Workshops and warehouses that feed machines from boxes of loose parts still do it by hand. They need a six-axis collaborative arm with a wrist camera, a depth sensor and a suction picker. It must find an item in a pile, reach down between its neighbours, lift it and set it down on the other side of the bench. People work beside it without a fence, so it must stop on contact and hold its pose when the power goes.

It works indoors at 0 to 40 °C, in dust and occasional splashes. The control cabinet and air at 5 bar are already there.

The maker is a small robot builder with its own machine shop. Metal parts can't carry high-volume tooling, and a few fitters assemble by hand. It is a middle-priced product: cost matters, after safety and accuracy.

| Need | Target or limit |
|---|---|
| Yearly volume | 400 |
| Reach, shoulder axis to wrist centre | 900 mm |
| Load at tool flange, picker included | 4 kg |
| Item picked | up to 1 kg |
| Speed | base, shoulder, elbow 180°/s; wrist 225°/s |
| Repeatability | ±0.1 mm |
| Mass, complete | 30 kg at most |
| Base swing with picker fitted | 240° or more |
| Picker's lowest 200 mm | no wider than 35 mm |
| Give when pressed on an item | 15 mm or more, 30 N at most |
| Sag when power fails at rest, arm stretched, tool down | 30 mm at most |
| Supply from cabinet | 48 V, 15 A lasting, 27 A peak; typically 220 W |
| Sealing, arm and wrist camera | IP54 |
| Foot, cable entry apart | inside Ø200 mm |
| Bench | four M10 on Ø156, two 6 mm dowels on Ø166 |
| Tool flange | ISO 9409-1-50-4-M6 |

**Design reasoning**

**What full stretch asks of the shoulder**

The worst case is the arm held out level. I take 429 mm for the upper arm, 411.5 for the forearm and 106 from J4 to the wrist centre, 946.5 mm together. The 4 kg alone make 4 × 9.81 × 0.9465 = 37 N m at J2. With the arm's own weight I estimate 138 N m at most, and that allows for 4 kg on top of the 2.3 kg picker. J2 must hold that for any length of time.

J3 has a lever of 517.5 mm, so it carries 20 N m of payload plus the forearm, well below J2. For the wrist I put all 4 kg at the cup's lip, 561 mm from J4: 22 N m, and about 25 with the last module and the end of the arm.

**Links side by side**

With both links in one plane, the fold ends where the tubes touch, and this arm has to fold to pick close to its foot. So the upper arm lies 146 mm beside J1 and the forearm steps back 129.7 mm. Even the tubes' thickest ends, 58 and 46 mm in radius, would then pass with 25.7 mm between them.

**Two drives for six joints**

Repeatability of ±0.1 mm at 946.5 mm is 0.006°. A planetary gear's backlash would use that up many times over, so I choose strain wave gears at 100:1. The housing holds the flexspline and the circular spline is the output, which makes the ratio 101.

| | J1 to J3 | J4 to J6 |
|---|---|---|
| Gear, lasting | size 25, 140 N m | size 17, 39 N m |
| Motor at the joint | 2 × 101 × 0.69 = 139 N m | 0.5 × 101 × 0.69 = 35 N m |
| Worst load | 138 N m | about 25 N m |
| Controller's peak | 157 N m | 54 N m |
| Motor speed needed / free | 3,030 / 3,400 rpm | 3,788 / 4,400 rpm |

J3 could live with a middle size. That would add a third set of gear, motor and boards to save mass at one joint, so J3 shares the large drive. J1 carries no weight about its axis and needs torque only to accelerate.

A crossed roller bearing takes the tilting load in each joint, Ø110 outside in the large ones and Ø80 in the small. Each joint has a magnetic ring on the motor and one on the output. The output ring sits on a centre tube that turns with the joint, and two opposed heads read it, so the tube's run-out averages away.

**Holding without power**

A friction brake on the motor shaft would have to hold 138 / 101 = 1.4 N m by spring force, and its magnet would have to overcome all of that force. I use a sprung pin that rises into a ratchet, and a 3 W solenoid that pushes it clear. The ratchet has twelve teeth at a large joint and four at a small one. The pin runs in a hardened bush, because the cast housing would wear.

A pin that stops a rotor at 3,030 rpm would shear. The ratchet is therefore clamped between disc springs and a keyed washer, and slips at an estimated 190 N m at a large joint: above the load, below the gear's momentary limit of 369.

The price is free movement before the pin catches: up to 30° of rotor or 0.30° of joint at the large joints, and 90° or 0.89° at the small ones. At J2, J3 and J4 together that is 4.9 + 2.7 + 1.6 = 9 mm at the wrist; four teeth everywhere would make it 24.

At 3,030 rpm twelve teeth pass every 1.7 ms, too fast for the pin to rise between them. Each large drive board therefore has a relay that falls shut when its drive fails. It shorts the windings, which slows the motor until the pin can catch.

**Joining closed modules**

Once a module is closed, nobody can reach a screw inside it, and outside flanges would snag sleeves. So a turned ring is screwed to the face of one link, the next module drops into it, and eight radial screws close the joint under a rubber band. A dowel and a diamond pin set the angle. Each joint can be built and tested on a bench, then stacked from the base outward.

**Castings, bar and plastic**

Housings, base, elbow and both arm tubes are A356 sand castings, machined where they fit something. Milling them from solid wastes most of the block, and die-casting tools don't pay at 400 arms. The upper arm's waist is 83 mm across with a 4 mm wall; 157 N m gives 157,000 / 18,700 = 8.4 MPa, so stiffness and casting set the wall. The end module, with its thin-walled camera pod, is investment cast. Flanges, sleeves and rings are turned. The caps are PC-ABS mouldings, since six an arm repay simple moulds.

**A wand that gives way**

The picker's lower end is a Ø20 tube with a Ø30 cup. At 0.7 bar of vacuum the cup pulls 707 mm² × 0.07 = 49 N, five times a 1 kg item. The wand slides 20 mm against a spring of 11 to 25 N.

If the vacuum acted on the full Ø20 section, it would pull the wand up with 22 N and beat the spring's 11. Preloading the spring to 22 N would take it to 36 N at the end of the stroke, over the 30 allowed. So the piston slides over a fixed Ø10 stem, and the vacuum pulls with only 78.5 × 0.07 = 5.5 N.

The upper guide bush is acetal, pressed in 0.1 mm over size. Cooling from 20 °C to 0 takes about 0.04 mm of that. Creep and tolerances may take the rest, so they must be added up before release, or a retaining ring put below the bush.

The depth sensor, a camera and a pattern projector hang on a 12 mm sensor plate above the tool body. The projector gives off 10 W, so its engine lies on a cast aluminium hood pinned to that plate, and the plastic case is only a cover.

**Leads inside, lines outside**

Supply, bus and camera data run through every centre tube as four 2.2 mm leads, 9.4 mm wide side by side in an 11.6 mm lined bore. A split grommet grips them in each joint, so they twist in the tube and not at their plugs. The supply loop is 1.5 mm² throughout.

Air hose and sensor lines don't fit there. They run outside in a 28 mm conduit, with a loop on the bench and a bow behind the elbow. That costs travel: with them fitted, the controller keeps J1 to ±135°, J4 to ±45°, J5 to ±30° and J6 to ±100° about the picking pose.

**Building and servicing it**

In each housing go stator, rear plate, flexspline and output bearing, then circular spline and wave generator, rotor sleeve, output flange, brake and boards. The modules are stacked, leads plugged, caps closed. The picker is built aside; a dowel sets it and two cone-point screws draw it up. With a cap off, boards and plugs are open and the brake can be released by pressing the solenoid's rod; the arm must be propped first, or it falls.

**Check against the brief**

- Volume: every process suits 400 a year. Cost: not costed; a priced parts list is due before release.
- Reach: met, 946.5 mm against 900.
- Load of 4 kg: to be tested, with a hot motor. The estimate of at most 138 N m lies just under the lasting 139. As little as 19 N m may remain to accelerate at full stretch, so moves there are slower.
- Item of 1 kg: met on paper; 4 − 2.3 leaves 1.7 kg.
- Finding an item in a pile: to be tested on real boxes, with the software.
- Speed: missed without a safety scanner; the drives' own speed is to be tested. The free speeds suffice, but the large motors have only 11 % of their voltage left there to make torque. With people beside the arm, the limit under stopping on contact comes first: at full stretch it leaves the base 15°/s at most, a miss that stays open until the buyer says whether a safety scanner can be added.
- Repeatability: to be tested.
- Mass: met. The budget is 25 kg; adding up the pieces gives about 26.3, under the 30 allowed.
- Base swing: met, 270° against 240°.
- Slim end: met, Ø30 at most over 231 mm with the wand pushed in.
- Give: met on paper, 20 mm at 25 N plus about 1.3 N of wand weight; friction to be tested.
- Sag: not shown yet; about 24 mm on paper. The clutch slips as it stops the falling arm. Gear friction aside, four teeth would give J2 0.89° of free movement and 138 × 0.89 / (190 − 138) = 2.4° of slip, 54 mm together. Twelve teeth leave 0.30° free and 138 × 0.30 / (190 − 138) = 0.80° of slip, 18 mm. The free movement of J3 and J4 adds 4 mm, and the slip of J3, which carries less than half of J2's load, adds under 2. A clutch that slips at 170 N m would already make it 32, so each one must be measured, and given stronger springs if it slips below 175, and a drop test must prove the whole. Relay and pin need a test at full speed.
- Supply: leads sized for 15 A; 220 W typical to be tested. For the 27 A peak, the six drives' total current must be worked out, and capped by the controller if it goes over.
- IP54: seals at every joint, cap and cover; to be tested.
- 0 to 40 °C: the bush's hold is open; electronics to be tested.
- Foot: met, Ø178. Bench pattern: met, four M10 on Ø156 and two 6 mm dowels on Ø166.
- Tool flange: met, four M6 on Ø50. The Ø63 spigot stands the standard's 6 mm, clear of the screw heads behind it; at 3 mm, a tool that centres on it would find only half its seat.
- Stopping on contact: to be tested. Force is judged from motor current, without torque sensors. At 180°/s the wrist does 3.0 m/s, and the stop comes after the blow, so the controller holds a monitored speed limit: 0.25 m/s anywhere on arm and picker to begin with, and then what measured contact forces allow. The arm can't tell when people are near, so the limit holds at all times unless a safety scanner watches the bench; cycles get longer.

One more weak spot is the diamond pin. When J1 twists an upright upper arm with 157 N m, the two pins at its elbow end, 66.5 mm apart, carry 2,360 N each if friction doesn't help. On a land of 1.5 × 4.5 mm that is about 350 MPa, too much for the cast aluminium. The screws' clamping has to carry most of that torque, and a joint must be tested to show it. First their grip must be calculated; if it falls short, the joint needs wider lands or a further pin.

design.py (build123d, millimetres) builds the pieces and their assembly, and ends with product, the parts list, where each made piece names the folder of its shop programs. Part 1 of 4:

FILE: design.py
"""Six-axis collaborative arm, 900 mm reach, with wrist camera, depth sensor and suction wand."""

import functools
import math
from types import SimpleNamespace as Sizes

from build123d import *


# ---------------------------------------------------------------- axes
SHOULDER_HEIGHT, UPPER_ARM, FOREARM, ELBOW_OFFSET, FLANGE_REACH = 145.2, 429, 411.5, 129.7, 116.2
POSE = dict(J1=0, J2=18, J3=68, J4=4, J5=-101, J6=180)  # degrees as drawn; J2 from upright, J3 from the upper arm
TRAVEL = dict(J1=270, J2=180, J3=155, J4=180, J5=180, J6=270)  # to each side
PITCH = {2: 0.4, 2.5: 0.45, 3: 0.5, 4: 0.7, 5: 0.8, 6: 1, 10: 1.5}
CLEAR = {2: 2.4, 2.5: 2.9, 3: 3.4, 4: 4.5, 5: 5.5, 6: 6.6, 10: 11}
BUTTON_HEAD = {3: (5.7, 1.65), 4: (7.6, 2.2), 5: (9.5, 2.75)}  # ISO 7380
CAP_HEAD = {2: 3.8, 2.5: 4.5, 3: 5.5, 4: 7, 5: 8.5, 6: 10, 10: 16}  # ISO 4762
FLAT_HEAD, FLAT_SUNK = 2.24, 0.1  # ISO 10642: head over thread; how far it lies under the face
BUTTON_SINK = {3: (6, 1.8), 4: (8, 2.4), 5: (10, 3)}
CAP_SINK = {3: (6, 3.2), 4: (7.5, 4.2), 5: (9, 6.5), 6: (11, 6.5)}
SLIP, TIGHT, DOWEL_FIT, BOND, LEAD = 0.04, 0.04, 0.02, 0.05, 0.4  # on diameters: pilot play (H7/g6), press fits, glue line; lead-in chamfer

# ---------------------------------------------------------------- rings
# A ring is screwed to the face of a link, and the next flange or tube drops into it. Radial screws under a rubber band draw its thin skirt tight.
# A dowel and a diamond pin run from the link through the ring into the flange or tube; they locate the ring, carry the torque, and let it in one way round only.
# The diamond pin is relieved toward the dowel, and so takes up 0.05 of error in their pitch; all their holes are reamed on the machining centre, from the pilot.
RING_SCREWS, RING_START, RING_DOWELS, SPIGOT, PILOT_DEPTH, BAND_WALL, BAND_STRETCH = 8, 22.5, (0, 135), 2, 6, 2, 0.011
LARGE_RING = Sizes(name="Large", d=116, rim=5.5, height=16, socket=104, floor=7, pilot=60, circle=80, axial=(5, 12), radial=(4, 12), level=11, thread=10.3, dowel=("Ring dowel", 5, 16))
ELBOW_RING = Sizes(**{**vars(LARGE_RING), "name": "Elbow", "d": 114})  # wide enough for the size 25 gear to pass
MIDDLE_RING = Sizes(name="Middle", d=92, rim=4.5, height=15, socket=81, floor=6, pilot=50, circle=68, axial=(4, 10), radial=(4, 12), level=10, thread=8.2, dowel=("Ring dowel", 5, 16))
SMALL_RING = Sizes(name="Small", d=86, rim=3.5, height=11.5, socket=76, floor=4.5, pilot=50, circle=62, axial=(3, 8), radial=(3, 10), level=7.9, thread=8, dowel=("Small ring dowel", 4, 12))
RING_WALL, LINK_BOSS = 3, 9  # of the ring's spigot, and of a tube's end
RING_PLAY = 0.2  # round the spigot, which only leads the ring onto its two pins
INDEX_HOLE = (2, 2)  # in the rim of a link's ring
DIAMOND = (0.3, 0.7)  # a diamond pin's lands and its relieved width, in diameters

# ---------------------------------------------------------------- joint modules
# z runs along the axis, from the face that the ring sits on toward the cap; x points to the neck.
BEARING_WIDTH, SEAL_WIDTH, LIP_PRESS, CORD, GROOVE = 7, 3, 0.25, 1.2, (1.6, 0.9)
TUBE_D, TUBE_BORE, TUBE_SEAT, TUBE_END, TAIL_D, TAIL_BORE, LINER = 15.875, 12.6, 15, -5, 25, 19, 0.5
ENCODER, ENCODER_SEAT, READ_R, COUNT_R = (35, 3.5), 2, 13.48, 15.28  # rings for the iC-MU150, 32 and 31 pole pairs; radii of read head and turn counter
OUTPUT_ENCODER = 2.5  # thickness of the output's ring, which turns under the drive board's parts
GEAR_CORD, GEAR_GROOVE = 1, (1.3, 0.75)  # O-rings on both faces of the output bearing; width and depth of their grooves
SPLINE_SPIGOT = (4, 3)  # the output bearing's bore over the cup, and how far the circular spline reaches into it
BOARD, STUD, LOWER_POST, ENCODER_POST, CAP_ROOM = 1.6, 6, 25, 15, 8.3
READ_HEAD, AIR_GAP, ENCODER_BORE = 0.9, 0.4, 18  # the chip's height, its gap to the ring, and the hole of its board
POST_SHIM, RING_SHIM = (3.1, 6, 0.5), (TUBE_SEAT, 17, 1)  # bore, outside and mean thickness; chosen from 0.1 to 1 and from 0.2 to 1.8 to set the two air gaps
RATCHET, RATCHET_LIFT, RATCHET_HUB, RATCHET_PLAY, CIRCLIP = 2.4, 3.8, 44, 0.6, (23.9, 1.2)
CLUTCH_SPRING, CLUTCH_SQUEEZE, CLUTCH_FORCE = (41.6, 25.5, 0.5, 1.4), 0.65, 113  # outside, bore, sheet, free height; newtons of one spring, on the flat of its curve
CLUTCH_WASHER, CLUTCH_FLAT = (34, 1), 11.4
LEAD_NOTCH, LEAD_Y = 10, -7.5  # for the motor's lead, under the ratchet
PIN_D, PIN_PLAY, PIN_SHANK, PIN_COLLAR, PIN_STEM, PIN_TOP, PIN_STROKE, PIN_BUSH = 5, 0.03, 14, (9, 3), 3, 6.5, 3.5, (8, 16)
PIN_SPRING, PIN_SPRING_FREE, PIN_SPRING_D, PIN_SPRING_WIRE = 6, 12, 4.5, 0.4  # 2.5 N released, 1 N engaged
SOLENOID, SOLENOID_LENGTH, SOLENOID_HOLES, ROD_D, ROD_HEAD, BRACKET = 10, 20, (5, 15), 2, (3, 1.5), 1.52
SOLENOID_BASE = PIN_TOP + ROD_HEAD[1] + PIN_STROKE
BRACKET_HOLES = ((-13.2, -1.5), (-19.5, -4.5))  # from the catch pin
GUARD, GUARD_PLAY, GUARD_WIDTH, GUARD_FOOT, GUARD_SCREW, GUARD_HORN = 1.21, 1.1, 22, (8, 45), (-4.6, 19), (12.5, 2)
LANES, LEAD_D, TIE = dict(plus=3.6, minus=1.2, camera=-1.2, bus=-3.6), 2.2, (2.5, 1)  # the leads lie side by side; their cable tie
BUNDLE = LANES["plus"] - LANES["bus"] + LEAD_D
TIE_LEVEL = LOWER_POST + BOARD + 3  # over the deck
BOARD_BORE, GRIP_FLANGE, RIBBON_Y, POST_NOTCH = 17.5, (20, 1.2), 15, 7.5
FLAT_SOCKETS = dict(neck=(0, 20, 0), tube=(-25, 4, 270), motor=(8, -22, 0))  # on the drive board: x and y of the mouth, and the way it faces
UPRIGHT_SOCKETS = dict(data_tube=(15, -9), data_neck=(23, -9), encoder=(27, 18), brake=(-14.5, 31.5), winding=(29.5, -19))
DATA_POLES = dict(camera=1.9, bus=-1.9)  # the two pairs in their five-pole plug
POWER_PLUG, PLUG_NOSE, POWER_POLES, POWER_AXIS, SIGNAL_PLUG = 10, 5, dict(plus=2.5, minus=-2.5), 2.6, 7.3  # XT30 and MR30: length outside and inside the socket, poles, height of the axis; mated height of a JST GH
CAP_WALL, CAP_EDGE, CAP_FLOOR, CAP_NOTCH, TRIM_WALL, TONGUE = 2.2, 7, 2.5, 6.6, 3.3, 1.5
CAP_COVE, NOTCH_WALL, NOTCH_FILLET = 3, 1.5, 0.4  # radius under the crown; the wall behind a screw's notch, thin so that the skin doesn't sink; radius beside the screw's head
BEAD = (0.5, 1.7, 0.7)  # under the cap band: its sides, from the skin, and its height
RATIO, GEAR_EFFICIENCY = 100, 0.69


def drive(**sizes):
    """Gear, motor, brake and boards of one size, with the levels at which they stand."""
    s = Sizes(**sizes)
    s.gear_back = s.face + s.length
    s.shoulder = s.gear_back + s.plate
    s.front_bearing = s.face - 0.5 - BEARING_WIDTH
    s.floor = s.front_bearing - s.wave[3]
    s.rear_bearing = s.shoulder - 2 - BEARING_WIDTH
    s.stack_at = s.shoulder + s.clear + s.overhang
    s.ratchet = s.deck + RATCHET_LIFT
    s.clutch_seat = s.ratchet - CLUTCH_SPRING[3] - (s.springs - 1) * CLUTCH_SPRING[2] + CLUTCH_SQUEEZE
    s.tip = s.pin_r - PIN_STEM / 2 - RATCHET_PLAY
    s.guard = s.tip + GUARD_PLAY
    s.circlip = s.ratchet + RATCHET + CLUTCH_WASHER[1]
    s.encoder_board = s.deck + POST_SHIM[2] + ENCODER_POST
    s.motor_ring = s.encoder_board - READ_HEAD - AIR_GAP - ENCODER[1]
    s.output_ring = s.encoder_board + BOARD + READ_HEAD + AIR_GAP
    s.tube_shoulder = s.output_ring - RING_SHIM[2]
    s.drive_board = s.deck + LOWER_POST
    s.kt = math.sqrt(3) / 2 * 48 / (s.free_rpm * math.pi / 30)  # N m for each ampere of a phase's crest
    s.rated = round(s.torque * (RATIO + 1) * GEAR_EFFICIENCY)
    return s


# torque: the motor's lasting N m, which gives 139 or 35 at the joint; average, peak: the gear's lasting limit and the controller's limit, N m; speed: degrees a second.
# free_rpm at 48 V gives 0.117 or 0.090 N m/A; the boards' peak currents (amps) then give 163 or 63 N m at the joint, and full speed asks 3030 or 3790 rpm.
# wave: the bearing spring's outside, bore, sheet, working height and newtons
# springs: nested in the clutch, which slips at 190 or 76 N m at the joint: over the load it must hold (138, 25), under the gear's momentary limit (369, 110).
# teeth: of the ratchet, and half their width at the root; twelve at the large joints keep the stretched arm's sag under 30 mm.
# posts: the stacks under drive board and cap; legs: the encoder board's posts.
# J1 to J3 share one drive, which holds the rated load at full reach for any time.
LARGE_DRIVE = drive(name="Large", size=25, ring=LARGE_RING, face=16, length=34, spline=(85, 10), cup=64, circle=76, m=4, output_screws=16, output_screw=20, flex=3, gear_screw=35, plate=4,
                    gear=110, gear_circle=102, gear_screws=12, race=91, bearing=("6807", 35, 40.2, 47), wave=(46.6, 39.2, 0.6, 2.2, 90), shaft_bore=29, tail=72,
                    motor=85, stack=20, overhang=4.5, clear=1, gap=63, rotor_bore=51, rim=2.2, deck=84.5, springs=5, teeth=(12, 2.5), pin_r=48, post_r=49.5, posts=(45, 135, 225, 315), legs=(67, 180, 290), board_r=53,
                    average=140, peak=157, speed=180, torque=2, free_rpm=3400, amps=20, grams=(360, 95, 170), gear_grams=(178, 330, 116), race_grams=(405, 430))
SMALL_DRIVE = drive(name="Small", size=17, ring=SMALL_RING, face=11, length=26.5, spline=(60, 6.5), cup=43.8, circle=54, m=3, output_screws=8, output_screw=16, flex=2.5, gear_screw=30, plate=3,
                    gear=80, gear_circle=74, gear_screws=8, race=65, bearing=("6805", 25, 28.8, 37), wave=(36.6, 31, 0.4, 1.8, 60), shaft_bore=19, tail=51,
                    motor=60, stack=10, overhang=4.5, clear=2, gap=43, rotor_bore=33, rim=1.8, deck=63, springs=2, teeth=(4, 4.5), pin_r=35.5, post_r=37.5, posts=(60, 180, 300), legs=(45, 150, 270), board_r=40.9,
                    average=39, peak=54, speed=225, torque=0.5, free_rpm=4400, amps=10, grams=(68, 70, 54), gear_grams=(61, 134, 60), race_grams=(177, 205))


def module(**sizes):
    s = Sizes(**sizes)
    s.bottom = s.ring.height + 0.5
    s.top = s.drive.drive_board + BOARD + s.post + CAP_ROOM
    return s


# out: ring face to the neck's axis; port: axis to the neck's face; rim, trim: the slanted edge and the pale band, at their low and high side.
LARGE = module(name="Large", drive=LARGE_DRIVE, ring=LARGE_RING, neck=LARGE_RING, barrel=121, crown=117, disc=86, out=78, port=68, rim=(87, 139), trim=(16, 3.5), blend=(2, 3),
               room=113, pocket=(30, 82), post=33)
ELBOW = module(name="Elbow", drive=LARGE_DRIVE, ring=ELBOW_RING, neck=MIDDLE_RING, barrel=117, crown=113, disc=85, out=72, port=65, rim=(85, 129), trim=(13, 3.5), blend=(7, 7),
               room=108, pocket=(30, 80), post=23)
SMALL = module(name="Small", drive=SMALL_DRIVE, ring=SMALL_RING, neck=SMALL_RING, barrel=91, crown=86.6, disc=63, out=56, port=50, rim=(65, 101.5), trim=(13, 3), blend=(1.8, 0.6),
               room=83, pocket=(26, 64), post=18)

# ---------------------------------------------------------------- base and links
BASE_D, BASE_FOOT, BASE_HEIGHT, BASE_DECK, BASE_ROOM = 178, 8, SHOULDER_HEIGHT - LARGE.out, 13, 146
BOLT_CIRCLE, BENCH_SCREW, BOLT_SEAT, SCALLOP, BASE_DOWELS = 156, 10, 12, 13, 166  # four M10 and two 6 mm dowels
COVER_D, COVER, COVER_DEPTH, COVER_CIRCLE, COVER_NOTCH, COVER_GROOVE = 156, 1.52, 3.5, 124, 9, 3.175
FOAM, FOAM_GAP = 1.5, 1  # gaskets of base cover and pod, free and squeezed
GLAND_FACE, GLAND_LEVEL, GLAND_PAD = 86, 24, 17
LINK_WALL = 4
UPPER_TUBE = Sizes(start=LARGE.port, end=UPPER_ARM - ELBOW.port, rings=(LARGE_RING, MIDDLE_RING), turn=180, rows=((105, 51.5), (140, 44.5), (190, 41.5), (250, 41.5), (310, 43.5)))  # along the link, radius
ELBOW_FACE, ELBOW_RISE, ELBOW_FLANGE = 60, ELBOW_OFFSET - ELBOW.out, 13
FORE_TUBE = Sizes(start=ELBOW_FACE, end=FOREARM - SMALL.port, rings=(MIDDLE_RING, SMALL_RING), turn=0, rows=((105, 40.5), (150, 36.5), (210, 34.5), (270, 35.5), (315, 38.5)))

# ---------------------------------------------------------------- end module and camera pod
# +z points to the wrist, x to the pod.
FLANGE_FACE = -3  # the level of the tool flange's face
END_TOP, END_WALL, END_DECK, SEAM, LIGHT_RING = FLANGE_REACH + FLANGE_FACE - SMALL.out, 3.5, 9.5, 14, 4
FLANGE_D, FLANGE_CIRCLE, FLANGE_RECESS, FLANGE_DOWEL, FLANGE_BOSS = 63, 50, (31.5, 6), 6, (62.6, 15)  # ISO 9409-1-50-4-M6
FLANGE_SPIGOT = 6  # the standard's length, clear of the screws' heads
END_SCREWS, END_BOSS, END_SEAT = (35.3, 4, 28), 4.5, 7.2  # radius, count, first angle
DOWEL, DOWEL_LENGTH, END_DOWEL, END_SEAL = 3, 8, 163, 41.3  # angle of the tool flange's dowel, radius of the light ring's seal
IO_POSTS, IO_POST, IO_BOARD_R = (22, 3, 0), 6, 30
GRIP_PLATE, GRIP_SCREWS, GRIP_LEVEL = (27, 9, 1.52), (29, 2, 45), END_TOP - END_DECK  # width at its middle and ends, thickness; radius, count, first angle, which keeps the arms off the supply's plug
SOCKETS, SOCKET_LEVEL, SIDE_BUTTON = (-90, -132), 39, (63, 33)
SOCKET_SEAT, BUTTON_SEAT, CROWN_SEAT = (12.5, 0.8), (16, 0.8), (15.5, 2.6)  # flats for the sealing rings; the crown's button lies flush
PAD_SEATS = (0.6, 1.5)  # how deep the lower and the upper button's flat is milled into the pod's band
POD_WAIST, POD_CROWN, POD_DOME = (SEAM, 76.5, 30.5, 38, 3), (75, 66), 74  # z, centre, half depth, half width, fullness; x and z of the flat crown; degrees of the dome
POD_FACE, POD_WALL, POD_NECK = (-50, 75, 28, 35, 3), 3, (17, 54, 18)  # neck: half waist, top, radius of its shoulders
POD_PASSAGE = (12, 32, 25)  # for the pod's leads: bore, level, slope
PAD_X, PAD_WIDTH, PAD_DEPTH, PAD_END, PAD_FACE, PAD_TILT, LOWER_BUTTON, UPPER_BUTTON = 78, 23, 0.6, 16, -35.8, 29, 31, (-31, 52)
CHANNEL, POD_SCREW, SHELL_WALL, WINDOW, WINDOW_RIM = (60.5, 19.5, 7), (55.5, 25), 2.2, 2, 1.5
SHELL_TOP, SHELL_SEAT, SHELL_STOP, SHELL_HEEL = SEAM - FOAM_GAP, SEAM - FOAM_GAP - CAP_FLOOR, 6.4, (44, 45.6, 9)  # the stops beside the gasket; the heel leaves 1 to the light ring for the gate's stub
SHELL_FILLET = SHELL_WALL / 2
LENS_X, LENS_D, BEZEL, SPOT, LAMP_R, LAMPS = 79, 20, (24, 0.3), (87, -26, 7.5), 16.5, 8
LAMP_BOARD_AT, LAMP_BOARD_R, LAMP_SCREW = -41, 20.5, (77, 25)
CAMERA, CAMERA_PLATE, CAMERA_SCREWS = (32, 24, 18), (3.04, 70), ((74, 12), (90, 12))  # width, depth, lens; the plate's thickness and rear edge
CAMERA_BOSS, CAMERA_BOLT, CAMERA_DOWEL = (97, 26, 9.5), (92, 25), (97, 20)  # to each side
CAMERA_FIT, CAMERA_SLOT = DOWEL + 0.03, 4  # the plate's hole for one dowel, and the length of its slot for the other

# ---------------------------------------------------------------- picker and sensors, with z = 0 on the tool flange's face
ADAPTER, STUD_D, COUPLING, PLATE, COLLAR, TOOL_NECK, TOOL_PILOT = 12, 24, 8, 12, 9, (44, 26), (20, 3)
PLATE_AT = -ADAPTER - COUPLING
BODY_AT = PLATE_AT - PLATE - COLLAR - TOOL_NECK[1]
TIE_SCREWS, TIE_LENGTH, PICKER_DOWEL = (17.5, 4, 45), 60, (22, 5, 20)  # the dowel's radius, size and length
SET_SCREW, LOCK_LEVEL, LOCK_SEAT, LOCK_DRAW = (6, 20, 1.5), -6, 7, 0.4  # thread, length, tip; the cone seats lie lower than the screws, which draw the stud up
BODY_X, BODY_Y, BODY_LENGTH, BODY_CORNER, END_PLATE = (-22, 30), (-29, 18), 105, 5, 10
BODY_END = BODY_AT - BODY_LENGTH
END_PLATE_SCREWS = ((23, -22), (-15, -22), (23, 11), (-15, 11))
WAND_D, WAND_BORE, WAND_END, TIP, TIP_SPIGOT, WAND_STROKE = 19.95, 15.85, -394, 10, 12, 20  # 20 h9 with its coat
PISTON_D, PISTON, PISTON_SOCKET, SOCKET_PLAY, JOURNAL, SPRING_CUP, WAND_SPRING = 26, 24, 20, 0.12, 45, (17, 17), (16, 1.2, 36.5)
BUSH, BUSH_FLANGE, UPPER_BUSH = (20.05, 23, 11.5), (30, 1.5), 15  # bore as pressed in, outside, length
BUSH_PRESS = 0.1  # the upper bush over its seat: it has no flange, and must stay tight when the acetal shrinks in the cold
STEM_D, STEM_BORE, STEM_COLLAR, STEM_SPIGOT, STEM_GROOVE = 10, 6, (16.5, 1.5), 5, (12.4, 2, 1.5)  # groove: root, width, cord
GUIDE_PIN, GUIDE_Y, GUIDE_SLOT, VENT = 6, 11.5, 3.175, (2, -92)
AIRWAY, AIRWAY_PLUG, CROSS_HOLE, RISER_Y = 4, (5, 5), 3.5, 14
PISTON_TOP = BODY_END + PISTON
JOURNAL_TOP = PISTON_TOP + JOURNAL
SPRING_SEAT, BUSH_TOP = JOURNAL_TOP - SPRING_CUP[1], JOURNAL_TOP + 1
STEM_SEAL, CEILING = SPRING_SEAT - 4.5, SPRING_SEAT + WAND_SPRING[2] + STEM_COLLAR[1]
CROSSWAY = CEILING + STEM_SPIGOT + AIRWAY / 2
EJECTOR_X, EJECTOR_DEPTH, EJECTOR_Z, EJECTOR_SCREWS, VACUUM_PORT = (-21, 21), 16, (-90, -171), (15, (-99, -156)), -98
G18 = (9.73, 0.907)  # G1/8 thread of cup and fitting
BAR_Y, BAR_END, PLATE_SIDE_HOLES = (39, 50), 165, (32, -16)
PLATE_CORNERS = ((-24, BAR_Y[1]), (-34, 20), (-34, -25), (4, -84), (32, -101), (41, -86), (41, BAR_Y[0]), (BAR_END, BAR_Y[0]), (BAR_END, BAR_Y[1]))
SCANNER_X, SCANNER_Y, SCANNER_HEIGHT, SCANNER_POCKET, SCANNER_SCREWS, SCANNER_COVER = (135, BAR_END), (-10, 50), 46, (22, 36, 34), (143, 157), 1.52
SCANNER_AXIS, SCANNER_COVER_SCREWS, SCANNER_TONGUE = (150, 18), (-5, 44), (-50, 5)
DEPTH_CAMERA, DEPTH_CAMERA_Y, DEPTH_CAMERA_Z, DEPTH_CAMERA_SCREWS = 29, -32, (-28, -66, -92), (-40, -60)
SENSOR_PORT, SENSOR_PLUG = (154, 5, 5.5), (8, 10, 4.5)  # M5 x 0.5 circular connector on the depth camera's top: x, thread, depth; the plug's size, height and thread length
PROJECTOR, PROJECTOR_WALL, PROJECTOR_SPLIT, HOOD_FROM, PROJECTOR_DRAFT = (135, 44, 80), 2.5, ((88, 34), (136, 62)), 54, 1
PROJECTOR_AT, PROJECTOR_SWING, PROJECTOR_TILT, PROJECTOR_SCREWS = (0, -68, -82), -31, 8, (16, 36)
PROJECTOR_PINS, PEDESTAL, PEDESTAL_PAD, ENGINE_PAD = (8, 26), (17, 4), (12, 1), ((77, 120), 22, 1)  # the pedestal's width and roof; width and height of the milled pads
CASE_SCREW, CASE_TAB = (14, 26, 3, 8), (6.5, 7.5, 12)  # on the side of the case: x, z, size and length; the hood's tab behind it
ENGINE_X, ENGINE_LENS, ENGINE_SCREWS, ENGINE_PLUGS = (60, 120), (98, 20), (82, 114), ((68, -7), (68, 7))
CONDUIT_D, CONDUIT_BORE, CONDUIT_PITCH, STRAP = 28, 22, 5, (15, 1.4)
UPPER_STRAPS, FORE_STRAPS, CONDUIT_TURN = (141, 183, 246, 301), (105, 160, 212, 260, 305), 20

UP, DOWN = (Align.CENTER, Align.CENTER, Align.MIN), (Align.CENTER, Align.CENTER, Align.MAX)
ALONG_X, FLIP = Rot(0, 90, 0), Rot(180, 0, 0)
X, Y, Z, BACK_X, BACK_Y, BACK_Z = (1, 0, 0), (0, 1, 0), (0, 0, 1), (-1, 0, 0), (0, -1, 0), (0, 0, -1)


# ================================================================ sketches and holes
def half_section(*corners):
    """A closed outline of (radius, z) corners, to be revolved; a list among them is a smooth run."""
    with BuildSketch(Plane.XZ) as sketch:
        with BuildLine():
            at = corners[0]
            for corner in (*corners[1:], corners[0]):
                Spline(at, *corner) if isinstance(corner, list) else Line(at, corner)
                at = corner[-1] if isinstance(corner, list) else corner
        make_face()
    return sketch.sketch


def broken(*corners):
    """The same outline with a chamfer at each corner that has a third number."""
    out = []
    for k, (r, z, *size) in enumerate(corners):
        for near in (corners[k - 1], corners[(k + 1) % len(corners)]) if size else ():
            share = size[0] / math.dist((r, z), near[:2])
            out.append((r + (near[0] - r) * share, z + (near[1] - z) * share))
        out += [] if size else [(r, z)]
    return out


def turned(outline):
    with BuildPart() as piece:
        revolve(half_section(*outline), Axis.Z)
    return piece.part


def sleeve(bore, d, low, high):
    return turned([(bore / 2, low), (d / 2, low), (d / 2, high), (bore / 2, high)])


def around(radius, count, start=0, z=0, down=False):
    """Places on a bolt circle; their z points out of the face."""
    return [Rot(0, 0, start + k * 360 / count) * Pos(radius, 0, z) * (FLIP if down else Pos()) for k in range(count)]


def spokes(radius, count, start, z):
    return [place * ALONG_X for place in around(radius, count, start, z)]


def tapped(places, m, depth, pitch=None):
    pitch = pitch or PITCH[m]
    return Sizes(kind="tap", places=places, d=m, depth=depth, pitch=pitch, core=round(m - pitch, 1), drilled=round(depth + 1.5 * pitch + 0.15, 1), sink=None, cone=None)


def drilled(places, d, depth, sink=None, cone=None):
    return Sizes(kind="drill", places=places, d=d, depth=depth, sink=sink, cone=cone)


def reamed(places, d, depth):
    return Sizes(kind="ream", places=places, d=d, depth=depth, core=round(d - (0.2 if d < 13 else 0.5), 1), drilled=depth + 0.6, sink=None, cone=None)


def cut_holes(*groups):
    """Cuts groups of holes into the part that is being built."""
    for holes in groups:
        with Locations(*holes.places):
            Cylinder(holes.d / 2, holes.depth, align=DOWN, mode=Mode.SUBTRACT)
            if holes.kind != "drill":
                Cylinder(holes.core / 2, holes.drilled, align=DOWN, mode=Mode.SUBTRACT)
            if holes.sink:
                Cylinder(holes.sink[0] / 2, holes.sink[1], align=DOWN, mode=Mode.SUBTRACT)
            if holes.cone:
                with Locations((0, 0, 0.1)):
                    Cone(0.6, holes.cone / 2 + 0.1, holes.cone / 2 - 0.5, align=DOWN, mode=Mode.SUBTRACT)


def slab(x, y, z, mode=Mode.ADD):
    """A box between limits, in the part that is being built."""
    with Locations((sum(x) / 2, sum(y) / 2, sum(z) / 2)):
        Box(abs(x[1] - x[0]), abs(y[1] - y[0]), abs(z[1] - z[0]), mode=mode)


def point(frame, *at):
    return [round(v, 4) for v in (frame * Pos(*at)).position]


def way(frame, *along):
    return [round(v, 6) for v in ((frame * Pos(*(along or (0, 0, 1)))).position - frame.position).normalized()]


# ================================================================ rings and bands
def dowel_places(ring, z=0, down=False):
    return [around((ring.socket - LINK_BOSS) / 2, 1, angle, z, down)[0] for angle in RING_DOWELS]


def dowel_reach(ring):
    """How far a dowel stands out on each side of the ring's floor."""
    return (ring.dowel[2] - ring.floor) / 2


def seat_holes(ring, face):
    """Threads and dowel holes in the face that a ring is screwed to."""
    m, length = ring.axial
    reach = length - ring.floor + BUTTON_SINK[m][1]
    return [tapped([face * p for p in around(ring.circle / 2, RING_SCREWS, RING_START)], m, round(reach + 1.5 * PITCH[m] + 0.1, 1)),
            reamed([face * p for p in dowel_places(ring)], ring.dowel[1] - DOWEL_FIT, dowel_reach(ring) + 0.5)]


def spigot_holes(ring, frame=Pos(), through=0):
    """Radial threads and dowel holes in what sits in a ring."""
    return [tapped([frame * p for p in spokes(ring.socket / 2, RING_SCREWS, RING_START, ring.level)], ring.radial[0], through or ring.thread),
            reamed([frame * p for p in dowel_places(ring, ring.floor, True)], ring.dowel[1] + DOWEL_FIT, dowel_reach(ring) + 0.5)]


def ring_outline(ring):
    bore, pilot, skirt = ring.pilot / 2 - RING_WALL, (ring.pilot - RING_PLAY) / 2, ring.d / 2 - BAND_WALL
    return broken((bore, -SPIGOT, LEAD), (pilot, -SPIGOT, LEAD), (pilot, 0), (ring.d / 2, 0, LEAD), (ring.d / 2, ring.rim, LEAD), (skirt, ring.rim), (skirt, ring.height),
                  (ring.socket / 2, ring.height, 0.3), (ring.socket / 2, ring.floor), (bore, ring.floor, LEAD))


def ring_holes(ring, link):
    axial, radial, skirt = ring.axial[0], ring.radial[0], ring.d / 2 - BAND_WALL
    return [drilled(around(ring.circle / 2, RING_SCREWS, RING_START, ring.floor), CLEAR[axial], ring.floor + 1, BUTTON_SINK[axial]),
            reamed(dowel_places(ring, ring.floor), ring.dowel[1] + 0.03, ring.floor + 1),
            drilled(spokes(skirt, RING_SCREWS, RING_START, ring.level), CLEAR[radial], skirt - ring.socket / 2 + 0.5, cone=round(FLAT_HEAD * radial + 2 * FLAT_SUNK, 2)),
            *[drilled(spokes(ring.d / 2, 1, 0, ring.rim / 2), *INDEX_HOLE)] * link]


def make_ring(ring, link=False):
    with BuildPart() as piece:
        revolve(half_section(*ring_outline(ring)), Axis.Z)
        cut_holes(*ring_holes(ring, link))
    return piece.part


def band_bore(ring):
    return round((ring.d - 2 * BAND_WALL) * (1 - BAND_STRETCH), 1)


def make_seam_band(ring):
    """Drawn free, under size: stretched into its groove it lies flush, and covers the radial screws."""
    return sleeve(band_bore(ring), band_bore(ring) + 2 * BAND_WALL, ring.rim, ring.height)


# ================================================================ housings and caps
def barrel_radius(j, z):
    """The barrel is fullest at the low side of the cap."""
    end, d = (j.bottom, j.ring.d) if z < j.rim[0] else (j.top - CAP_EDGE, j.crown)
    return j.barrel / 2 - (j.barrel - d) / 2 * ((z - j.rim[0]) / (end - j.rim[0])) ** 2


def barrel_line(j, low, high, inset=0):
    return [(barrel_radius(j, z) - inset, z) for z in (low + (high - low) * k / 8 for k in range(9))]


def barrel(j, low, high, inset=0):
    line = barrel_line(j, low, high, inset)
    return turned([(0, low), line[0], line[1:], (0, high)])


def slant(j, trim=0, lift=0):
    """The plane of the housing's rim; with trim = 1, that of the cap's edge."""
    low, high = (z + trim * t + lift for z, t in zip(j.rim, j.trim))
    return Plane((0, 0, (low + high) / 2), x_dir=(j.barrel, 0, high - low), z_dir=(low - high, 0, j.barrel))


def neck(j):
    """The neck flows from its round face into the barrel, broadly at the sides and tightly above and below."""
    r, rows = j.neck.d / 2, []
    for step in range(9):
        t, points = step / 8, []
        for k in range(32):
            c, s = -math.cos(k * math.pi / 16), -math.sin(k * math.pi / 16)
            z = j.out + s * (r + j.blend[s < 0] * s * s + r / 5 * c * c)
            wall = barrel_radius(j, z) - 0.25
            turn = math.asin(r * c / wall) + 0.8 * c * (math.radians(84) - math.asin(2 * r / j.barrel))
            face = Vector(j.port, r * c, j.out + r * s)
            corner = Vector((wall - face.Y * math.sin(turn)) / math.cos(turn), face.Y, face.Z)
            foot = Vector(wall * math.cos(turn), wall * math.sin(turn), z)
            points.append(face * (1 - t) ** 2 + corner * (2 * t * (1 - t)) + foot * t * t)
        rows.append(Wire([Edge.make_spline(points, periodic=True, parameters=list(range(33)))]))
    root = Wire([Edge.make_spline([Vector(0, 0.7 * p.Y, j.out + 0.9 * (p.Z - j.out)) for p in points], periodic=True, parameters=list(range(33)))])
    return Solid(Shell([*Shell.make_loft(rows).faces(), *Shell.make_loft([rows[-1], root], ruled=True).faces(), Face(rows[0]), Face(root)]))


def neck_face(j):
    """z out of the neck, x toward the cap."""
    return Pos(j.port, 0, j.out) * ALONG_X * Rot(0, 0, 180)


def housing_body(j, spare=0):
    with BuildPart() as body:
        add(barrel(j, j.bottom - 6, j.top + 6))
        add(neck(j))
        split(bisect_by=Plane.XY.offset(j.bottom - spare))
        split(bisect_by=slant(j, lift=spare), keep=Keep.BOTTOM)
    return body.part


def housing_bores(j):
    """Diameter, from and to: gear, stator, end winding, brake and boards. The first centres rear plate, flexspline and output bearing on one another."""
    s = j.drive
    stack_end = s.stack_at + s.stack
    return [(s.gear + SLIP, j.bottom - 5, s.shoulder), (s.motor + BOND, s.shoulder, stack_end), (s.motor - 2 * s.rim + 1.2, stack_end, s.deck), (j.room, s.deck, j.top)]


def pin_place(s):
    return Pos(0, s.pin_r, s.deck)


def bush_seat(s):
    return reamed([pin_place(s)], PIN_BUSH[0] - DOWEL_FIT, PIN_BUSH[1] + 0.1)


def lead_notch(s):
    return Pos(s.motor / 2 - 6, LEAD_Y, s.deck - 0.5) * ALONG_X


def post_places(s, z):
    return [Rot(0, 0, angle) * Pos(s.post_r, 0, z) for angle in s.posts]


def leg_places(s, z):
    """The encoder board's own posts, which carry nothing else."""
    return [Rot(0, 0, angle) * Pos(s.post_r, 0, z) for angle in s.legs]


def gear_places(s, z, down=True):
    return around(s.gear_circle / 2, s.gear_screws, 180 / s.gear_screws, z, down)


def guard_place(s):
    return Pos(s.guard, 0, s.deck)


def guard_screws(z):
    return [Pos(GUARD_SCREW[0], side * GUARD_SCREW[1], z) for side in (-1, 1)]


def housing_holes(j):
    s = j.drive
    reach = s.face + s.spline[1] + 1 + s.gear_screw - s.shoulder
    return dict(gear=[tapped(gear_places(s, s.shoulder), s.m, round(reach + 1.5 * PITCH[s.m] + 0.1, 1))],
                deck=[tapped(post_places(s, s.deck) + leg_places(s, s.deck), 3, STUD + 1), tapped([pin_place(s) * Pos(x, y, 0) for x, y in BRACKET_HOLES] + [guard_place(s) * p for p in guard_screws(0)], 3, 5.6),
                      drilled([pin_place(s)], PIN_D, PIN_SHANK + PIN_SPRING), bush_seat(s)],
                neck=seat_holes(j.neck, neck_face(j)))


def make_housing(j):
    with BuildPart() as piece:
        add(housing_body(j))
        for d, low, high in housing_bores(j):
            with Locations((0, 0, low)):
                Cylinder(d / 2, high - low, align=UP, mode=Mode.SUBTRACT)
        with Locations((0, 0, j.bottom - LEAD)):
            mouth = (j.drive.gear + SLIP) / 2
            Cone(mouth + 2 * LEAD, mouth - LEAD, 3 * LEAD, align=UP, mode=Mode.SUBTRACT)
        with Locations(neck_face(j)):
            Cylinder(j.neck.pilot / 2, PILOT_DEPTH, align=DOWN, mode=Mode.SUBTRACT)
            with Locations((j.pocket[1] - j.out, 0, 0)):  # cable way past the stator
                Cylinder(j.pocket[0] / 2, j.port - j.drive.motor / 2 - 4, align=DOWN, mode=Mode.SUBTRACT)
        with Locations(lead_notch(j.drive)):
            Cylinder(LEAD_NOTCH / 2, j.drive.motor / 2 + 5 - lead_notch(j.drive).position.X, align=UP, mode=Mode.SUBTRACT)
        for holes in housing_holes(j).values():
            cut_holes(*holes)
        seat = bush_seat(j.drive)
        with Locations(seat.places[0] * Pos(0, 0, -seat.drilled)):  # the drill's point
            Cone(0, seat.core / 2, 0.3 * seat.core, align=DOWN, mode=Mode.SUBTRACT)
    return piece.part


def cap_body(j):
    """The cap as a solid, with its dished top and the notches for the screws."""
    edge, crown, disc = j.top - CAP_EDGE, j.crown / 2, j.disc / 2
    line = barrel_line(j, j.rim[0] - 5, edge)
    with BuildPart() as body:
        revolve(half_section((0, line[0][1]), line[0], line[1:], [(crown - 0.9, edge + 2.7), (crown - 3.2, edge + 4.6)], (disc + 1.5, j.top), (disc, j.top), (disc - 0.8, j.top - 0.8), (0, j.top - 0.8)), Axis.Z)
        for place in post_places(j.drive, j.top - CAP_ROOM + CAP_FLOOR):
            with BuildSketch(Plane(place)):
                SlotCenterPoint((10, 0), (20, 0), CAP_NOTCH)
            extrude(amount=CAP_ROOM, taper=-2, mode=Mode.SUBTRACT)
        seats = body.faces().filter_by(Plane.XY).group_by(Axis.Z)[1]
        fillet([side for seat in seats for side in seat.edges().sort_by(lambda side: math.hypot(side.center().X, side.center().Y))[:3]], NOTCH_FILLET)
    return body.part


def cap_room(j):
    edge = j.top - CAP_EDGE
    line = barrel_line(j, j.rim[0] - 8, edge, CAP_WALL)
    outline = half_section((0, line[0][1]), line[0], line[1:], (j.crown / 2 - 4, edge + 2.4), (j.disc / 2 + 0.6, j.top - 2.3), (j.disc / 2 - 2, j.top - 3), (0, j.top - 3))
    with BuildPart() as room:
        with BuildSketch(Plane.XZ) as coved:
            add(Plane.XZ.to_local_coords(outline))
            fillet([corner for corner in coved.vertices() if corner.X > 1 and corner.Y > edge - 1], CAP_COVE)
        plain = revolve(axis=Axis.Z)
        with BuildSketch(Plane.XY.offset(j.top - CAP_ROOM)):
            with Locations(*post_places(j.drive, 0)):
                SlotCenterPoint((10, 0), (20, 0), CAP_NOTCH + 2 * NOTCH_WALL)
        bosses = extrude(amount=CAP_ROOM, taper=-2, mode=Mode.SUBTRACT)
        fillet(new_edges(plain, bosses, combined=room.part), NOTCH_WALL / 2)
        with Locations(*post_places(j.drive, j.top - CAP_ROOM + CAP_FLOOR)):
            Cylinder(CLEAR[3] / 2, CAP_FLOOR + 1, align=DOWN)
    return room.part


def make_cap(j):
    with BuildPart() as piece:
        add(cap_body(j))
        split(bisect_by=slant(j, 1))
        add(cap_room(j), mode=Mode.SUBTRACT)
    return piece.part


def make_cap_band(j):
    """The pale gasket between housing and cap; its tongue stands inside the cap, and its bead is drawn into the rim that it seals on."""
    low, high = j.rim[0] - 8, j.top - CAP_EDGE + 3
    with BuildPart() as rebate:
        Cylinder(j.barrel, high - 1, align=UP)
        add(barrel(j, low, high, CAP_WALL + 0.05), mode=Mode.SUBTRACT)
        split(bisect_by=slant(j, 1))
    with BuildPart() as beside_bead:
        Cylinder(j.barrel, high - 1, align=UP)
        add(barrel(j, low, high, BEAD[0]) - barrel(j, low - 1, high + 1, BEAD[1]), mode=Mode.SUBTRACT)
        split(bisect_by=slant(j), keep=Keep.BOTTOM)
    with BuildPart() as piece:
        add(barrel(j, low + 2, high - 2))
        add(barrel(j, low, high, TRIM_WALL), mode=Mode.SUBTRACT)
        split(bisect_by=slant(j, lift=-BEAD[2]))
        add(beside_bead.part, mode=Mode.SUBTRACT)
        split(bisect_by=slant(j, 1, TONGUE), keep=Keep.BOTTOM)
        add(rebate.part, mode=Mode.SUBTRACT)
    return piece.part


# ================================================================ made parts of the drives
def output_places(s, z, down=True):
    return around(s.circle / 2, s.output_screws, RING_START - 180 / s.output_screws, z, down)


def output_seal_r(s):
    return s.cup / 2 + 1.6


def flange_outline(s):
    ring, seat, rim = s.ring, s.bearing[3] / 2, (s.ring.socket - SLIP) / 2
    hub, floor, lip = ring.pilot / 2 - RING_WALL - 0.5, s.floor, (s.spline[0] + SLIP) / 2
    return broken((TUBE_SEAT / 2, TUBE_END, LEAD), (11, TUBE_END, LEAD), (11, floor - 3), (hub, floor - 3, LEAD), (hub, ring.floor), (rim, ring.floor, LEAD), (rim, s.face, 0.3),
                  (lip + 2, s.face), (lip + 2, s.face + 1.5, 0.3), (lip, s.face + 1.5, 0.3), (lip, s.face), (seat, s.face, LEAD), (seat, floor), (TUBE_SEAT / 2, floor, 0.2))


def flange_holes(s):
    return [drilled(output_places(s, s.ring.floor), CLEAR[s.m], s.face - s.ring.floor + 0.5, CAP_SINK[s.m]), *spigot_holes(s.ring)]


def make_output_flange(s):
    with BuildPart() as piece:
        revolve(half_section(*flange_outline(s)), Axis.Z)
        add(sleeve(2 * output_seal_r(s) - GROOVE[0], 2 * output_seal_r(s) + GROOVE[0], s.face - GROOVE[1], s.face), mode=Mode.SUBTRACT)
        cut_holes(*flange_holes(s))
    return piece.part


def tube_outline(s):
    """Turns with the output: it carries the output encoder's ring and keeps the cables off the fast shaft. Two opposed heads read the ring, so that the mean of the two is free of the tube's sway and run-out."""
    floor, top, bore = s.floor, s.output_ring + ENCODER[1], TUBE_BORE / 2
    front, rear = (TUBE_SEAT + TIGHT) / 2, (TUBE_SEAT - BOND) / 2
    return broken((bore, TUBE_END, 0.3), (front, TUBE_END, 0.3), (front, floor), (TUBE_D / 2, floor), (TUBE_D / 2, s.tube_shoulder), (rear, s.tube_shoulder), (rear, top, 0.3), (bore, top, 0.3))


def make_centre_tube(s):
    return turned(tube_outline(s))


def make_cable_liner(s):
    """Lines the centre tube, so that the cables twist on plastic; its barb springs out beyond the tube's end."""
    top, r = s.output_ring + ENCODER[1], TUBE_BORE / 2
    return turned([(r - LINER, TUBE_END - 0.9), (r - 0.2, TUBE_END - 0.9), (r + 0.6, TUBE_END - 0.1), (r, TUBE_END - 0.1), (r, top), (r + 1, top), (r + 1, top + LINER), (r - LINER, top + LINER)])


def plate_seal_r(s):
    return s.gear_circle / 2 - CLEAR[s.m] / 2 - 2


def rear_plate_outline(s):
    seat, hub, rim, boss = (s.bearing[3] + BOND) / 2, s.bearing[3] / 2 + 2.2, s.gear / 2, s.gap / 2
    return broken((seat, s.rear_bearing, LEAD), (hub, s.rear_bearing, 0.3), (hub, s.gear_back), (rim, s.gear_back, LEAD), (rim, s.shoulder, LEAD), (boss, s.shoulder),
                  (boss, s.shoulder + 1, 0.3), (seat - 1.8, s.shoulder + 1, 0.3), (seat - 1.8, s.rear_bearing + BEARING_WIDTH), (seat, s.rear_bearing + BEARING_WIDTH))


def rear_plate_holes(s):
    return drilled(gear_places(s, s.gear_back), CLEAR[s.m], s.plate + 0.5)


def make_rear_plate(s):
    with BuildPart() as piece:
        revolve(half_section(*rear_plate_outline(s)), Axis.Z)
        add(sleeve(2 * plate_seal_r(s) - GROOVE[0], 2 * plate_seal_r(s) + GROOVE[0], s.gear_back, s.gear_back + GROOVE[1]), mode=Mode.SUBTRACT)
        cut_holes(rear_plate_holes(s))
    return piece.part


def sleeve_outline(s):
    """Pressed on the wave generator's tail; it carries magnets, clutch and the motor encoder's ring."""
    start, bore, nose = s.rear_bearing + BEARING_WIDTH, (s.bearing[1] - TIGHT) / 2, s.bearing[2] / 2 + 0.2
    seat, magnets, tail, top = (s.rotor_bore - BOND) / 2, s.stack_at - 2, (TAIL_D - SLIP) / 2, s.motor_ring + ENCODER_SEAT
    groove = (s.circlip - 0.1, s.circlip + CIRCLIP[1])
    return broken((bore, start, LEAD), (nose, start, 0.2), (nose, magnets - 1.2), (seat + 1.5, magnets - 1.2, 0.2), (seat + 1.5, magnets, 0.2), (seat, magnets), (seat, s.stack_at + s.stack + 2.5, LEAD),
                  (tail + 2.5, s.stack_at + s.stack + 2.5), (tail + 2.5, s.clutch_seat, 0.2), (tail, s.clutch_seat), (tail, groove[0]), (CIRCLIP[0] / 2, groove[0]), (CIRCLIP[0] / 2, groove[1]), (tail, groove[1]),
                  (tail, s.motor_ring), (tail - 0.5, s.motor_ring), (tail - 0.5, top, 0.3), (TAIL_BORE / 2, top, 0.3), (TAIL_BORE / 2, s.tail + 5), (bore, s.tail + 5))


def flat_start(s):
    return s.ratchet + RATCHET - 0.5


def make_rotor_sleeve(s):
    with BuildPart() as piece:
        revolve(half_section(*sleeve_outline(s)), Axis.Z)
        slab((CLUTCH_FLAT, TAIL_D), (-TAIL_D, TAIL_D), (flat_start(s), s.encoder_board), Mode.SUBTRACT)
    return piece.part


def make_ratchet(s):
    """The catch pin's collar rises between its teeth; it slips between springs and washer until the motor has stopped."""
    root, (teeth, half) = RATCHET_HUB / 2 - 2, s.teeth
    with BuildPart() as piece:
        with BuildSketch(Plane.XY.offset(s.ratchet)) as star:
            Circle(RATCHET_HUB / 2)
            with PolarLocations(0, teeth, 45):
                Polygon((root, -half), (s.tip, -2.5), (s.tip, 2.5), (root, half), align=None)
            fillet(star.vertices().filter_by(lambda v: math.hypot(v.X, v.Y) < s.tip), 3)
            fillet(star.vertices().filter_by(lambda v: math.hypot(v.X, v.Y) > s.tip), 0.5)
            Circle(TAIL_D / 2 + 0.1, mode=Mode.SUBTRACT)
        extrude(amount=RATCHET)
    return piece.part


def make_clutch_washer():
    """Turned by the flat on the rotor sleeve, so that nothing rubs on the circlip."""
    with BuildPart() as piece:
        with BuildSketch():
            Circle(CLUTCH_WASHER[0] / 2)
            with BuildSketch(mode=Mode.SUBTRACT):
                Circle(TAIL_D / 2 + 0.1)
                split(bisect_by=Plane.YZ.offset(CLUTCH_FLAT + 0.1), keep=Keep.BOTTOM)
        extrude(amount=CLUTCH_WASHER[1])
    return piece.part


def catch_pin_outline():
    """It runs in a hardened bush, which takes the braking force; the solenoid's rod only rests on its stem."""
    shank, collar = (PIN_D - PIN_PLAY) / 2, PIN_COLLAR[0] / 2
    return broken((0, -PIN_SHANK), (shank, -PIN_SHANK, 0.3), (shank, 0), (collar, 0, 0.2), (collar, PIN_COLLAR[1], 0.1), (PIN_STEM / 2, PIN_COLLAR[1]), (PIN_STEM / 2, PIN_TOP, 0.2), (0, PIN_TOP))


def make_catch_pin():
    return turned(catch_pin_outline())


def make_brake_spring():
    return sleeve(PIN_SPRING_D - 2 * PIN_SPRING_WIRE, PIN_SPRING_D, 0, PIN_SPRING)


def bracket_faces():
    """The foot as (x, y) and the leg as (y, z), each from the end of the bend."""
    bend, base = 2 * BRACKET, SOLENOID_BASE
    x, top = -SOLENOID / 2 - bend, base + SOLENOID_LENGTH - 1
    foot = [(x, 4.5), (-14, 3), (-23, -2), (-23, -8), (-17, -8), (x - 1.5, -4.5), (x - 1.5, -1.5), (x, -1.5)]
    return foot, [(-1.5, bend), (-1.5, 8), (-4.5, base), (-4.5, top), (4.5, top), (4.5, bend)]


def make_solenoid_bracket():
    foot, leg = bracket_faces()
    with BuildPart() as piece:
        with BuildSketch():
            Polygon(*foot, align=None)
            with Locations(*BRACKET_HOLES):
                Circle(CLEAR[3] / 2, mode=Mode.SUBTRACT)
        extrude(amount=BRACKET, dir=(0, 0, 1))
        with BuildSketch(Plane.YZ.offset(-SOLENOID / 2)):
            Polygon(*leg, align=None)
            with Locations(*[(0, SOLENOID_BASE + z) for z in SOLENOID_HOLES]):
                Circle(CLEAR[2] / 2, mode=Mode.SUBTRACT)
        extrude(amount=BRACKET, dir=(-1, 0, 0))
        with BuildSketch(Plane.XZ.offset(-leg[0][0])):
            with Locations((foot[0][0], 2 * BRACKET)):
                Circle(2 * BRACKET)
                Circle(BRACKET, mode=Mode.SUBTRACT)
                Rectangle(2 * BRACKET, 2 * BRACKET, align=(Align.MIN, Align.MAX), mode=Mode.INTERSECT)
        extrude(amount=leg[-1][0] - leg[0][0], dir=(0, 1, 0))
    return piece.part

def guard_faces():
    """The foot as (x, y) and the wall as (y, z), each from the end of the bend; x = 0 is the wall's face toward the ratchet."""
    (depth, length), low, high = GUARD_FOOT, TIE_LEVEL - 2, TIE_LEVEL + 2
    half = [(GUARD_WIDTH / 2, 2 * GUARD), (GUARD_WIDTH / 2, low), (BUNDLE / 2, low), (BUNDLE / 2, high), (GUARD_HORN[0] / 2, high), (GUARD_HORN[0] / 2, high + GUARD_HORN[1])]
    return [(-GUARD, -length / 2), (-GUARD, length / 2), (-depth, length / 2), (-depth, -length / 2)], half + [(-y, z) for y, z in reversed(half)]


def make_cable_guard():
    """It stands between the ratchet and the leads from the neck, which are tied to its horn; its foot covers the motor's lead."""
    foot, wall = guard_faces()
    with BuildPart() as piece:
        with BuildSketch():
            Polygon(*foot, align=None)
            with Locations(*guard_screws(0)):
                Circle(CLEAR[3] / 2, mode=Mode.SUBTRACT)
        extrude(amount=GUARD, dir=(0, 0, 1))
        with BuildSketch(Plane.YZ):
            Polygon(*wall, align=None)
        extrude(amount=GUARD, dir=(1, 0, 0))
        with BuildSketch(Plane.XZ):
            with Locations((-GUARD, 2 * GUARD)):
                Circle(2 * GUARD)
                Circle(GUARD, mode=Mode.SUBTRACT)
                Rectangle(2 * GUARD, 2 * GUARD, align=(Align.MIN, Align.MAX), mode=Mode.INTERSECT)
        extrude(amount=GUARD_WIDTH / 2, both=True)
    return piece.part


def board_outline(s, bore, passing=()):
    """Round, with one notch for the solenoid, one for the guard and the encoders' ribbon, and one for each post that passes it."""
    with BuildSketch() as outline:
        Circle(s.board_r)
        with Locations((-1.5, s.pin_r + 4)):
            Rectangle(16, 20, mode=Mode.SUBTRACT)
        with Locations((s.guard - 1.5, -GUARD_WIDTH / 2 - 1)):
            Rectangle(20, GUARD_WIDTH / 2 + RIBBON_Y + 5, align=Align.MIN, mode=Mode.SUBTRACT)
        for place in passing:
            with Locations(place):
                SlotCenterPoint((5, 0), (10, 0), POST_NOTCH, mode=Mode.SUBTRACT)
        fillet(outline.vertices().filter_by(lambda v: all(math.dist((v.X, v.Y), tuple(place.position)[:2]) > POST_NOTCH / 2 + 0.1 for place in passing)), 1)
        Circle(bore / 2, mode=Mode.SUBTRACT)
    return outline.sketch


def make_drive_board(s):
    with BuildPart() as piece:
        extrude(board_outline(s, BOARD_BORE), BOARD)
        cut_holes(drilled(post_places(s, BOARD), 3.2, BOARD))
    return piece.part


def make_encoder_board(s):
    """It stands clear of the stacks that carry the cap, so that a push on the cap doesn't reach the read heads."""
    with BuildPart() as piece:
        extrude(board_outline(s, ENCODER_BORE, post_places(s, 0)), BOARD)
        cut_holes(drilled(leg_places(s, BOARD), 3.2, BOARD))
    return piece.part


# ================================================================ bought parts of the drives
def make_circular_spline(s):
    """Its spigot centres it in the output bearing."""
    teeth, spigot, back = s.cup / 2 + 0.3, (s.cup + SPLINE_SPIGOT[0] - DOWEL_FIT) / 2, s.face + s.spline[1]
    with BuildPart() as piece:
        revolve(half_section(*broken((teeth, s.face), (s.spline[0] / 2, s.face), (s.spline[0] / 2, back), (spigot, back), (spigot, back + SPLINE_SPIGOT[1], LEAD), (teeth, back + SPLINE_SPIGOT[1]))), Axis.Z)
        cut_holes(drilled(output_places(s, s.face), CLEAR[s.m], s.spline[1]))
    return piece.part


def make_flexspline(s):
    r = s.cup / 2
    rim, back = plate_seal_r(s) - 2, s.gear_back
    with BuildPart() as piece:
        revolve(half_section((r - 0.6, s.face + 0.6), (r, s.face + 0.6), (r, back - 1.2), (rim, back - 1.2), (rim, back - s.flex), (s.gear / 2, back - s.flex), (s.gear / 2, back), (rim, back),
                             (rim, back - 0.6), (r - 0.6, back - 0.6)), Axis.Z)
        cut_holes(drilled(gear_places(s, back - s.flex), CLEAR[s.m], s.flex))
    return piece.part


def make_wave_generator(s):
    """Hollow shaft with the oval cam and its thin ball bearing, drawn round"""
    shaft, collar, cam, bore = s.bearing[1] / 2, s.bearing[2] / 2 - 0.3, s.cup / 2 - 0.8, s.shaft_bore / 2
    front, low, high = s.front_bearing + BEARING_WIDTH, s.face + 1.2, s.face + s.spline[1] + 0.5
    return turned(broken((bore, s.front_bearing), (shaft, s.front_bearing, LEAD), (shaft, front), (collar, front), (collar, low), (cam, low), (cam, high), (collar, high), (collar, s.rear_bearing),
                         (shaft, s.rear_bearing), (shaft, s.tail, LEAD), (bore, s.tail)))


def race_levels(s):
    return s.face + s.spline[1], s.gear_back - s.flex, s.gear_back - s.flex - 5


def seal_land(s):
    return s.race / 2 - 2.2


def spigot_seal_r(s):
    """The O-ring round the circular spline's spigot, in the mouth of the inner ring."""
    return (s.cup + SPLINE_SPIGOT[0] + GEAR_GROOVE[1]) / 2


def race_seal_r(s):
    """The O-ring between the outer ring and the flexspline's flange, inside the screws."""
    return (s.race + s.gear_circle - CLEAR[s.m]) / 4


def inner_race_holes(s):
    return drilled(output_places(s, race_levels(s)[0]), s.m, 8)


def make_bearing_inner_ring(s):
    """Crossed roller bearing; the rollers are drawn as one ring on it."""
    (low, high, middle), r, bore = race_levels(s), s.race / 2 - 0.1, (s.cup + SPLINE_SPIGOT[0]) / 2
    with BuildPart() as piece:
        revolve(half_section((bore, low), (seal_land(s), low), (seal_land(s), middle - 4), (r, middle - 4), (r, middle - 1.4), (r + 1.4, middle), (r, middle + 1.4), (r, high - 1), (bore, high - 1)), Axis.Z)
        add(sleeve(2 * bore - 1, 2 * (bore + GEAR_GROOVE[1]), low, low + GEAR_GROOVE[0]), mode=Mode.SUBTRACT)
        cut_holes(inner_race_holes(s))
    return piece.part


def make_bearing_outer_ring(s):
    (low, high, middle), r, seat = race_levels(s), s.race / 2, s.race / 2 + 0.8
    with BuildPart() as piece:
        revolve(half_section((seat, low + 1), (s.gear / 2, low + 1), (s.gear / 2, high), (r, high), (r, middle + 1.45), (r + 1.45, middle), (r, middle - 1.45), (r, low + 1 + SEAL_WIDTH), (seat, low + 1 + SEAL_WIDTH)), Axis.Z)
        add(sleeve(2 * race_seal_r(s) - GEAR_GROOVE[0], 2 * race_seal_r(s) + GEAR_GROOVE[0], high - GEAR_GROOVE[1], high), mode=Mode.SUBTRACT)
        cut_holes(drilled(gear_places(s, low + 1), CLEAR[s.m], high - low))
    return piece.part


def make_lip_seal(s):
    low, lip, seat = race_levels(s)[0] + 1, seal_land(s) - LIP_PRESS, s.race / 2 + 0.8 + LIP_PRESS / 2
    return turned([(lip + 0.8, low), (seat, low), (seat, low + SEAL_WIDTH), (seat - 0.9, low + SEAL_WIDTH), (seat - 0.9, low + 1), (lip + 1.2, low + 1), (lip + 0.8, low + 2.6), (lip, low + 2.4)])


def make_ball_bearing_ring(s, outer):
    """The balls are drawn as one ring on the inner race."""
    _, bore, _, d = s.bearing
    with BuildPart() as piece:
        add(sleeve(d - 3.6, d, 0, BEARING_WIDTH) if outer else sleeve(bore, bore + 3.6, 0, BEARING_WIDTH))
        with Locations((0, 0, BEARING_WIDTH / 2)):
            Torus((bore + d) / 4, 1.75 if outer else 1.7, mode=Mode.SUBTRACT if outer else Mode.ADD)
    return piece.part


def make_wave_washer(s):
    """Three waves, at its working height."""
    d, bore, sheet, high, _ = s.wave
    turns = [math.radians(10 * k) for k in range(36)]
    edges = [Edge.make_spline([(r * math.cos(a), r * math.sin(a), (high - sheet) * (1 + math.cos(3 * a)) / 2) for a in turns], periodic=True) for r in (bore / 2, d / 2)]
    with BuildPart() as piece:
        extrude(Face.make_surface_from_curves(*edges), sheet, dir=(0, 0, 1))
    return piece.part


def make_clutch_spring(s):
    """The nested springs as fitted, drawn as one: the outer edge presses the ratchet against the washer."""
    outer, inner, pack = CLUTCH_SPRING[0] / 2, CLUTCH_SPRING[1] / 2, s.springs * CLUTCH_SPRING[2]
    return turned([(inner, s.clutch_seat), (inner + 0.5, s.clutch_seat), (outer, s.ratchet - pack), (outer, s.ratchet), (outer - 0.5, s.ratchet), (inner, s.clutch_seat + pack)])


def make_o_ring(radius, cord=CORD):
    with BuildPart() as piece:
        Torus(radius, cord / 2)
    return piece.part


def make_stator(s):
    with BuildPart() as piece:
        add(sleeve(s.gap, s.motor, s.stack_at, s.stack_at + s.stack))
        with Locations(*around(s.gap / 2, 18, 0, s.stack_at)):
            Box(2.4, 1.2, s.stack, align=UP, mode=Mode.SUBTRACT)
    return piece.part


def make_windings(s):
    """Eighteen coils; their ends stand out on both sides of the stack. What lies in the slots is weighed with the stator."""
    inner, outer = s.gap + 2.6, s.motor - 2 * s.rim - 1
    with BuildPart() as piece:
        for low, end in ((s.stack_at - s.overhang, s.stack_at - s.overhang), (s.stack_at + s.stack, s.stack_at + s.stack + s.overhang)):
            add(sleeve(inner, outer, low, low + s.overhang))
            with Locations(*around((inner + outer) / 4, 18, 0, end)):
                Box(outer - inner, 1, 1.5 * s.overhang, mode=Mode.SUBTRACT)
    return piece.part


def make_rotor(s):
    outer = s.gap / 2 - 0.6
    with BuildPart() as piece:
        add(sleeve(s.rotor_bore, 2 * outer, s.stack_at - 2, s.stack_at + s.stack + 2))
        with Locations(*around(outer, 20, 0, s.stack_at - 2)):
            Box(4, 0.5, s.stack + 4, align=UP, mode=Mode.SUBTRACT)
    return piece.part


def make_motor_encoder_ring():
    """Both tracks lie on its upper face."""
    seat, r = (TAIL_D - 1) / 2, ENCODER[0] / 2
    return turned([(seat, 0), (r, 0), (r, ENCODER[1]), (TAIL_BORE / 2, ENCODER[1]), (TAIL_BORE / 2, ENCODER_SEAT), (seat, ENCODER_SEAT)])


def make_output_encoder_ring():
    return sleeve(TUBE_SEAT, ENCODER[0], 0, OUTPUT_ENCODER)


def make_shim(bore, d, thickness):
    return sleeve(bore, d, 0, thickness)


def make_circlip():
    """DIN 471, 25 x 1.2."""
    with BuildPart() as piece:
        with BuildSketch():
            with Locations((0, 0.4)):
                Circle(14.6)
            with Locations((0, -14)):
                RectangleRounded(12, 4.6, 1.5)
            Circle(CIRCLIP[0] / 2, mode=Mode.SUBTRACT)
            with Locations((0, -14)):
                Rectangle(4.2, 8, mode=Mode.SUBTRACT)
                with GridLocations(8, 1, 2, 1):
                    Circle(1, mode=Mode.SUBTRACT)
        extrude(amount=CIRCLIP[1])
    return piece.part


def solenoid_places():
    return [Pos(-SOLENOID / 2, 0, SOLENOID_BASE + z) * Rot(0, -90, 0) for z in SOLENOID_HOLES]


def make_solenoid():
    base, half = SOLENOID_BASE, SOLENOID / 2
    with BuildPart() as piece:
        slab((-half, half), (-half, half), (base, base + SOLENOID_LENGTH))
        slab((-half + 2, half - 1), (-half, half), (base + 1, base + SOLENOID_LENGTH - 1), Mode.SUBTRACT)
        with Locations((0, 0, base)):
            Cylinder(half - 0.6, SOLENOID_LENGTH, align=UP)
            Cylinder(ROD_D / 2 + 0.1, SOLENOID_LENGTH, align=UP, mode=Mode.SUBTRACT)
        with Locations((0, 0, base + 6)):
            Cylinder(2.05, SOLENOID_LENGTH, align=UP, mode=Mode.SUBTRACT)
        cut_holes(drilled(solenoid_places(), 2, 2.9))
    return piece.part
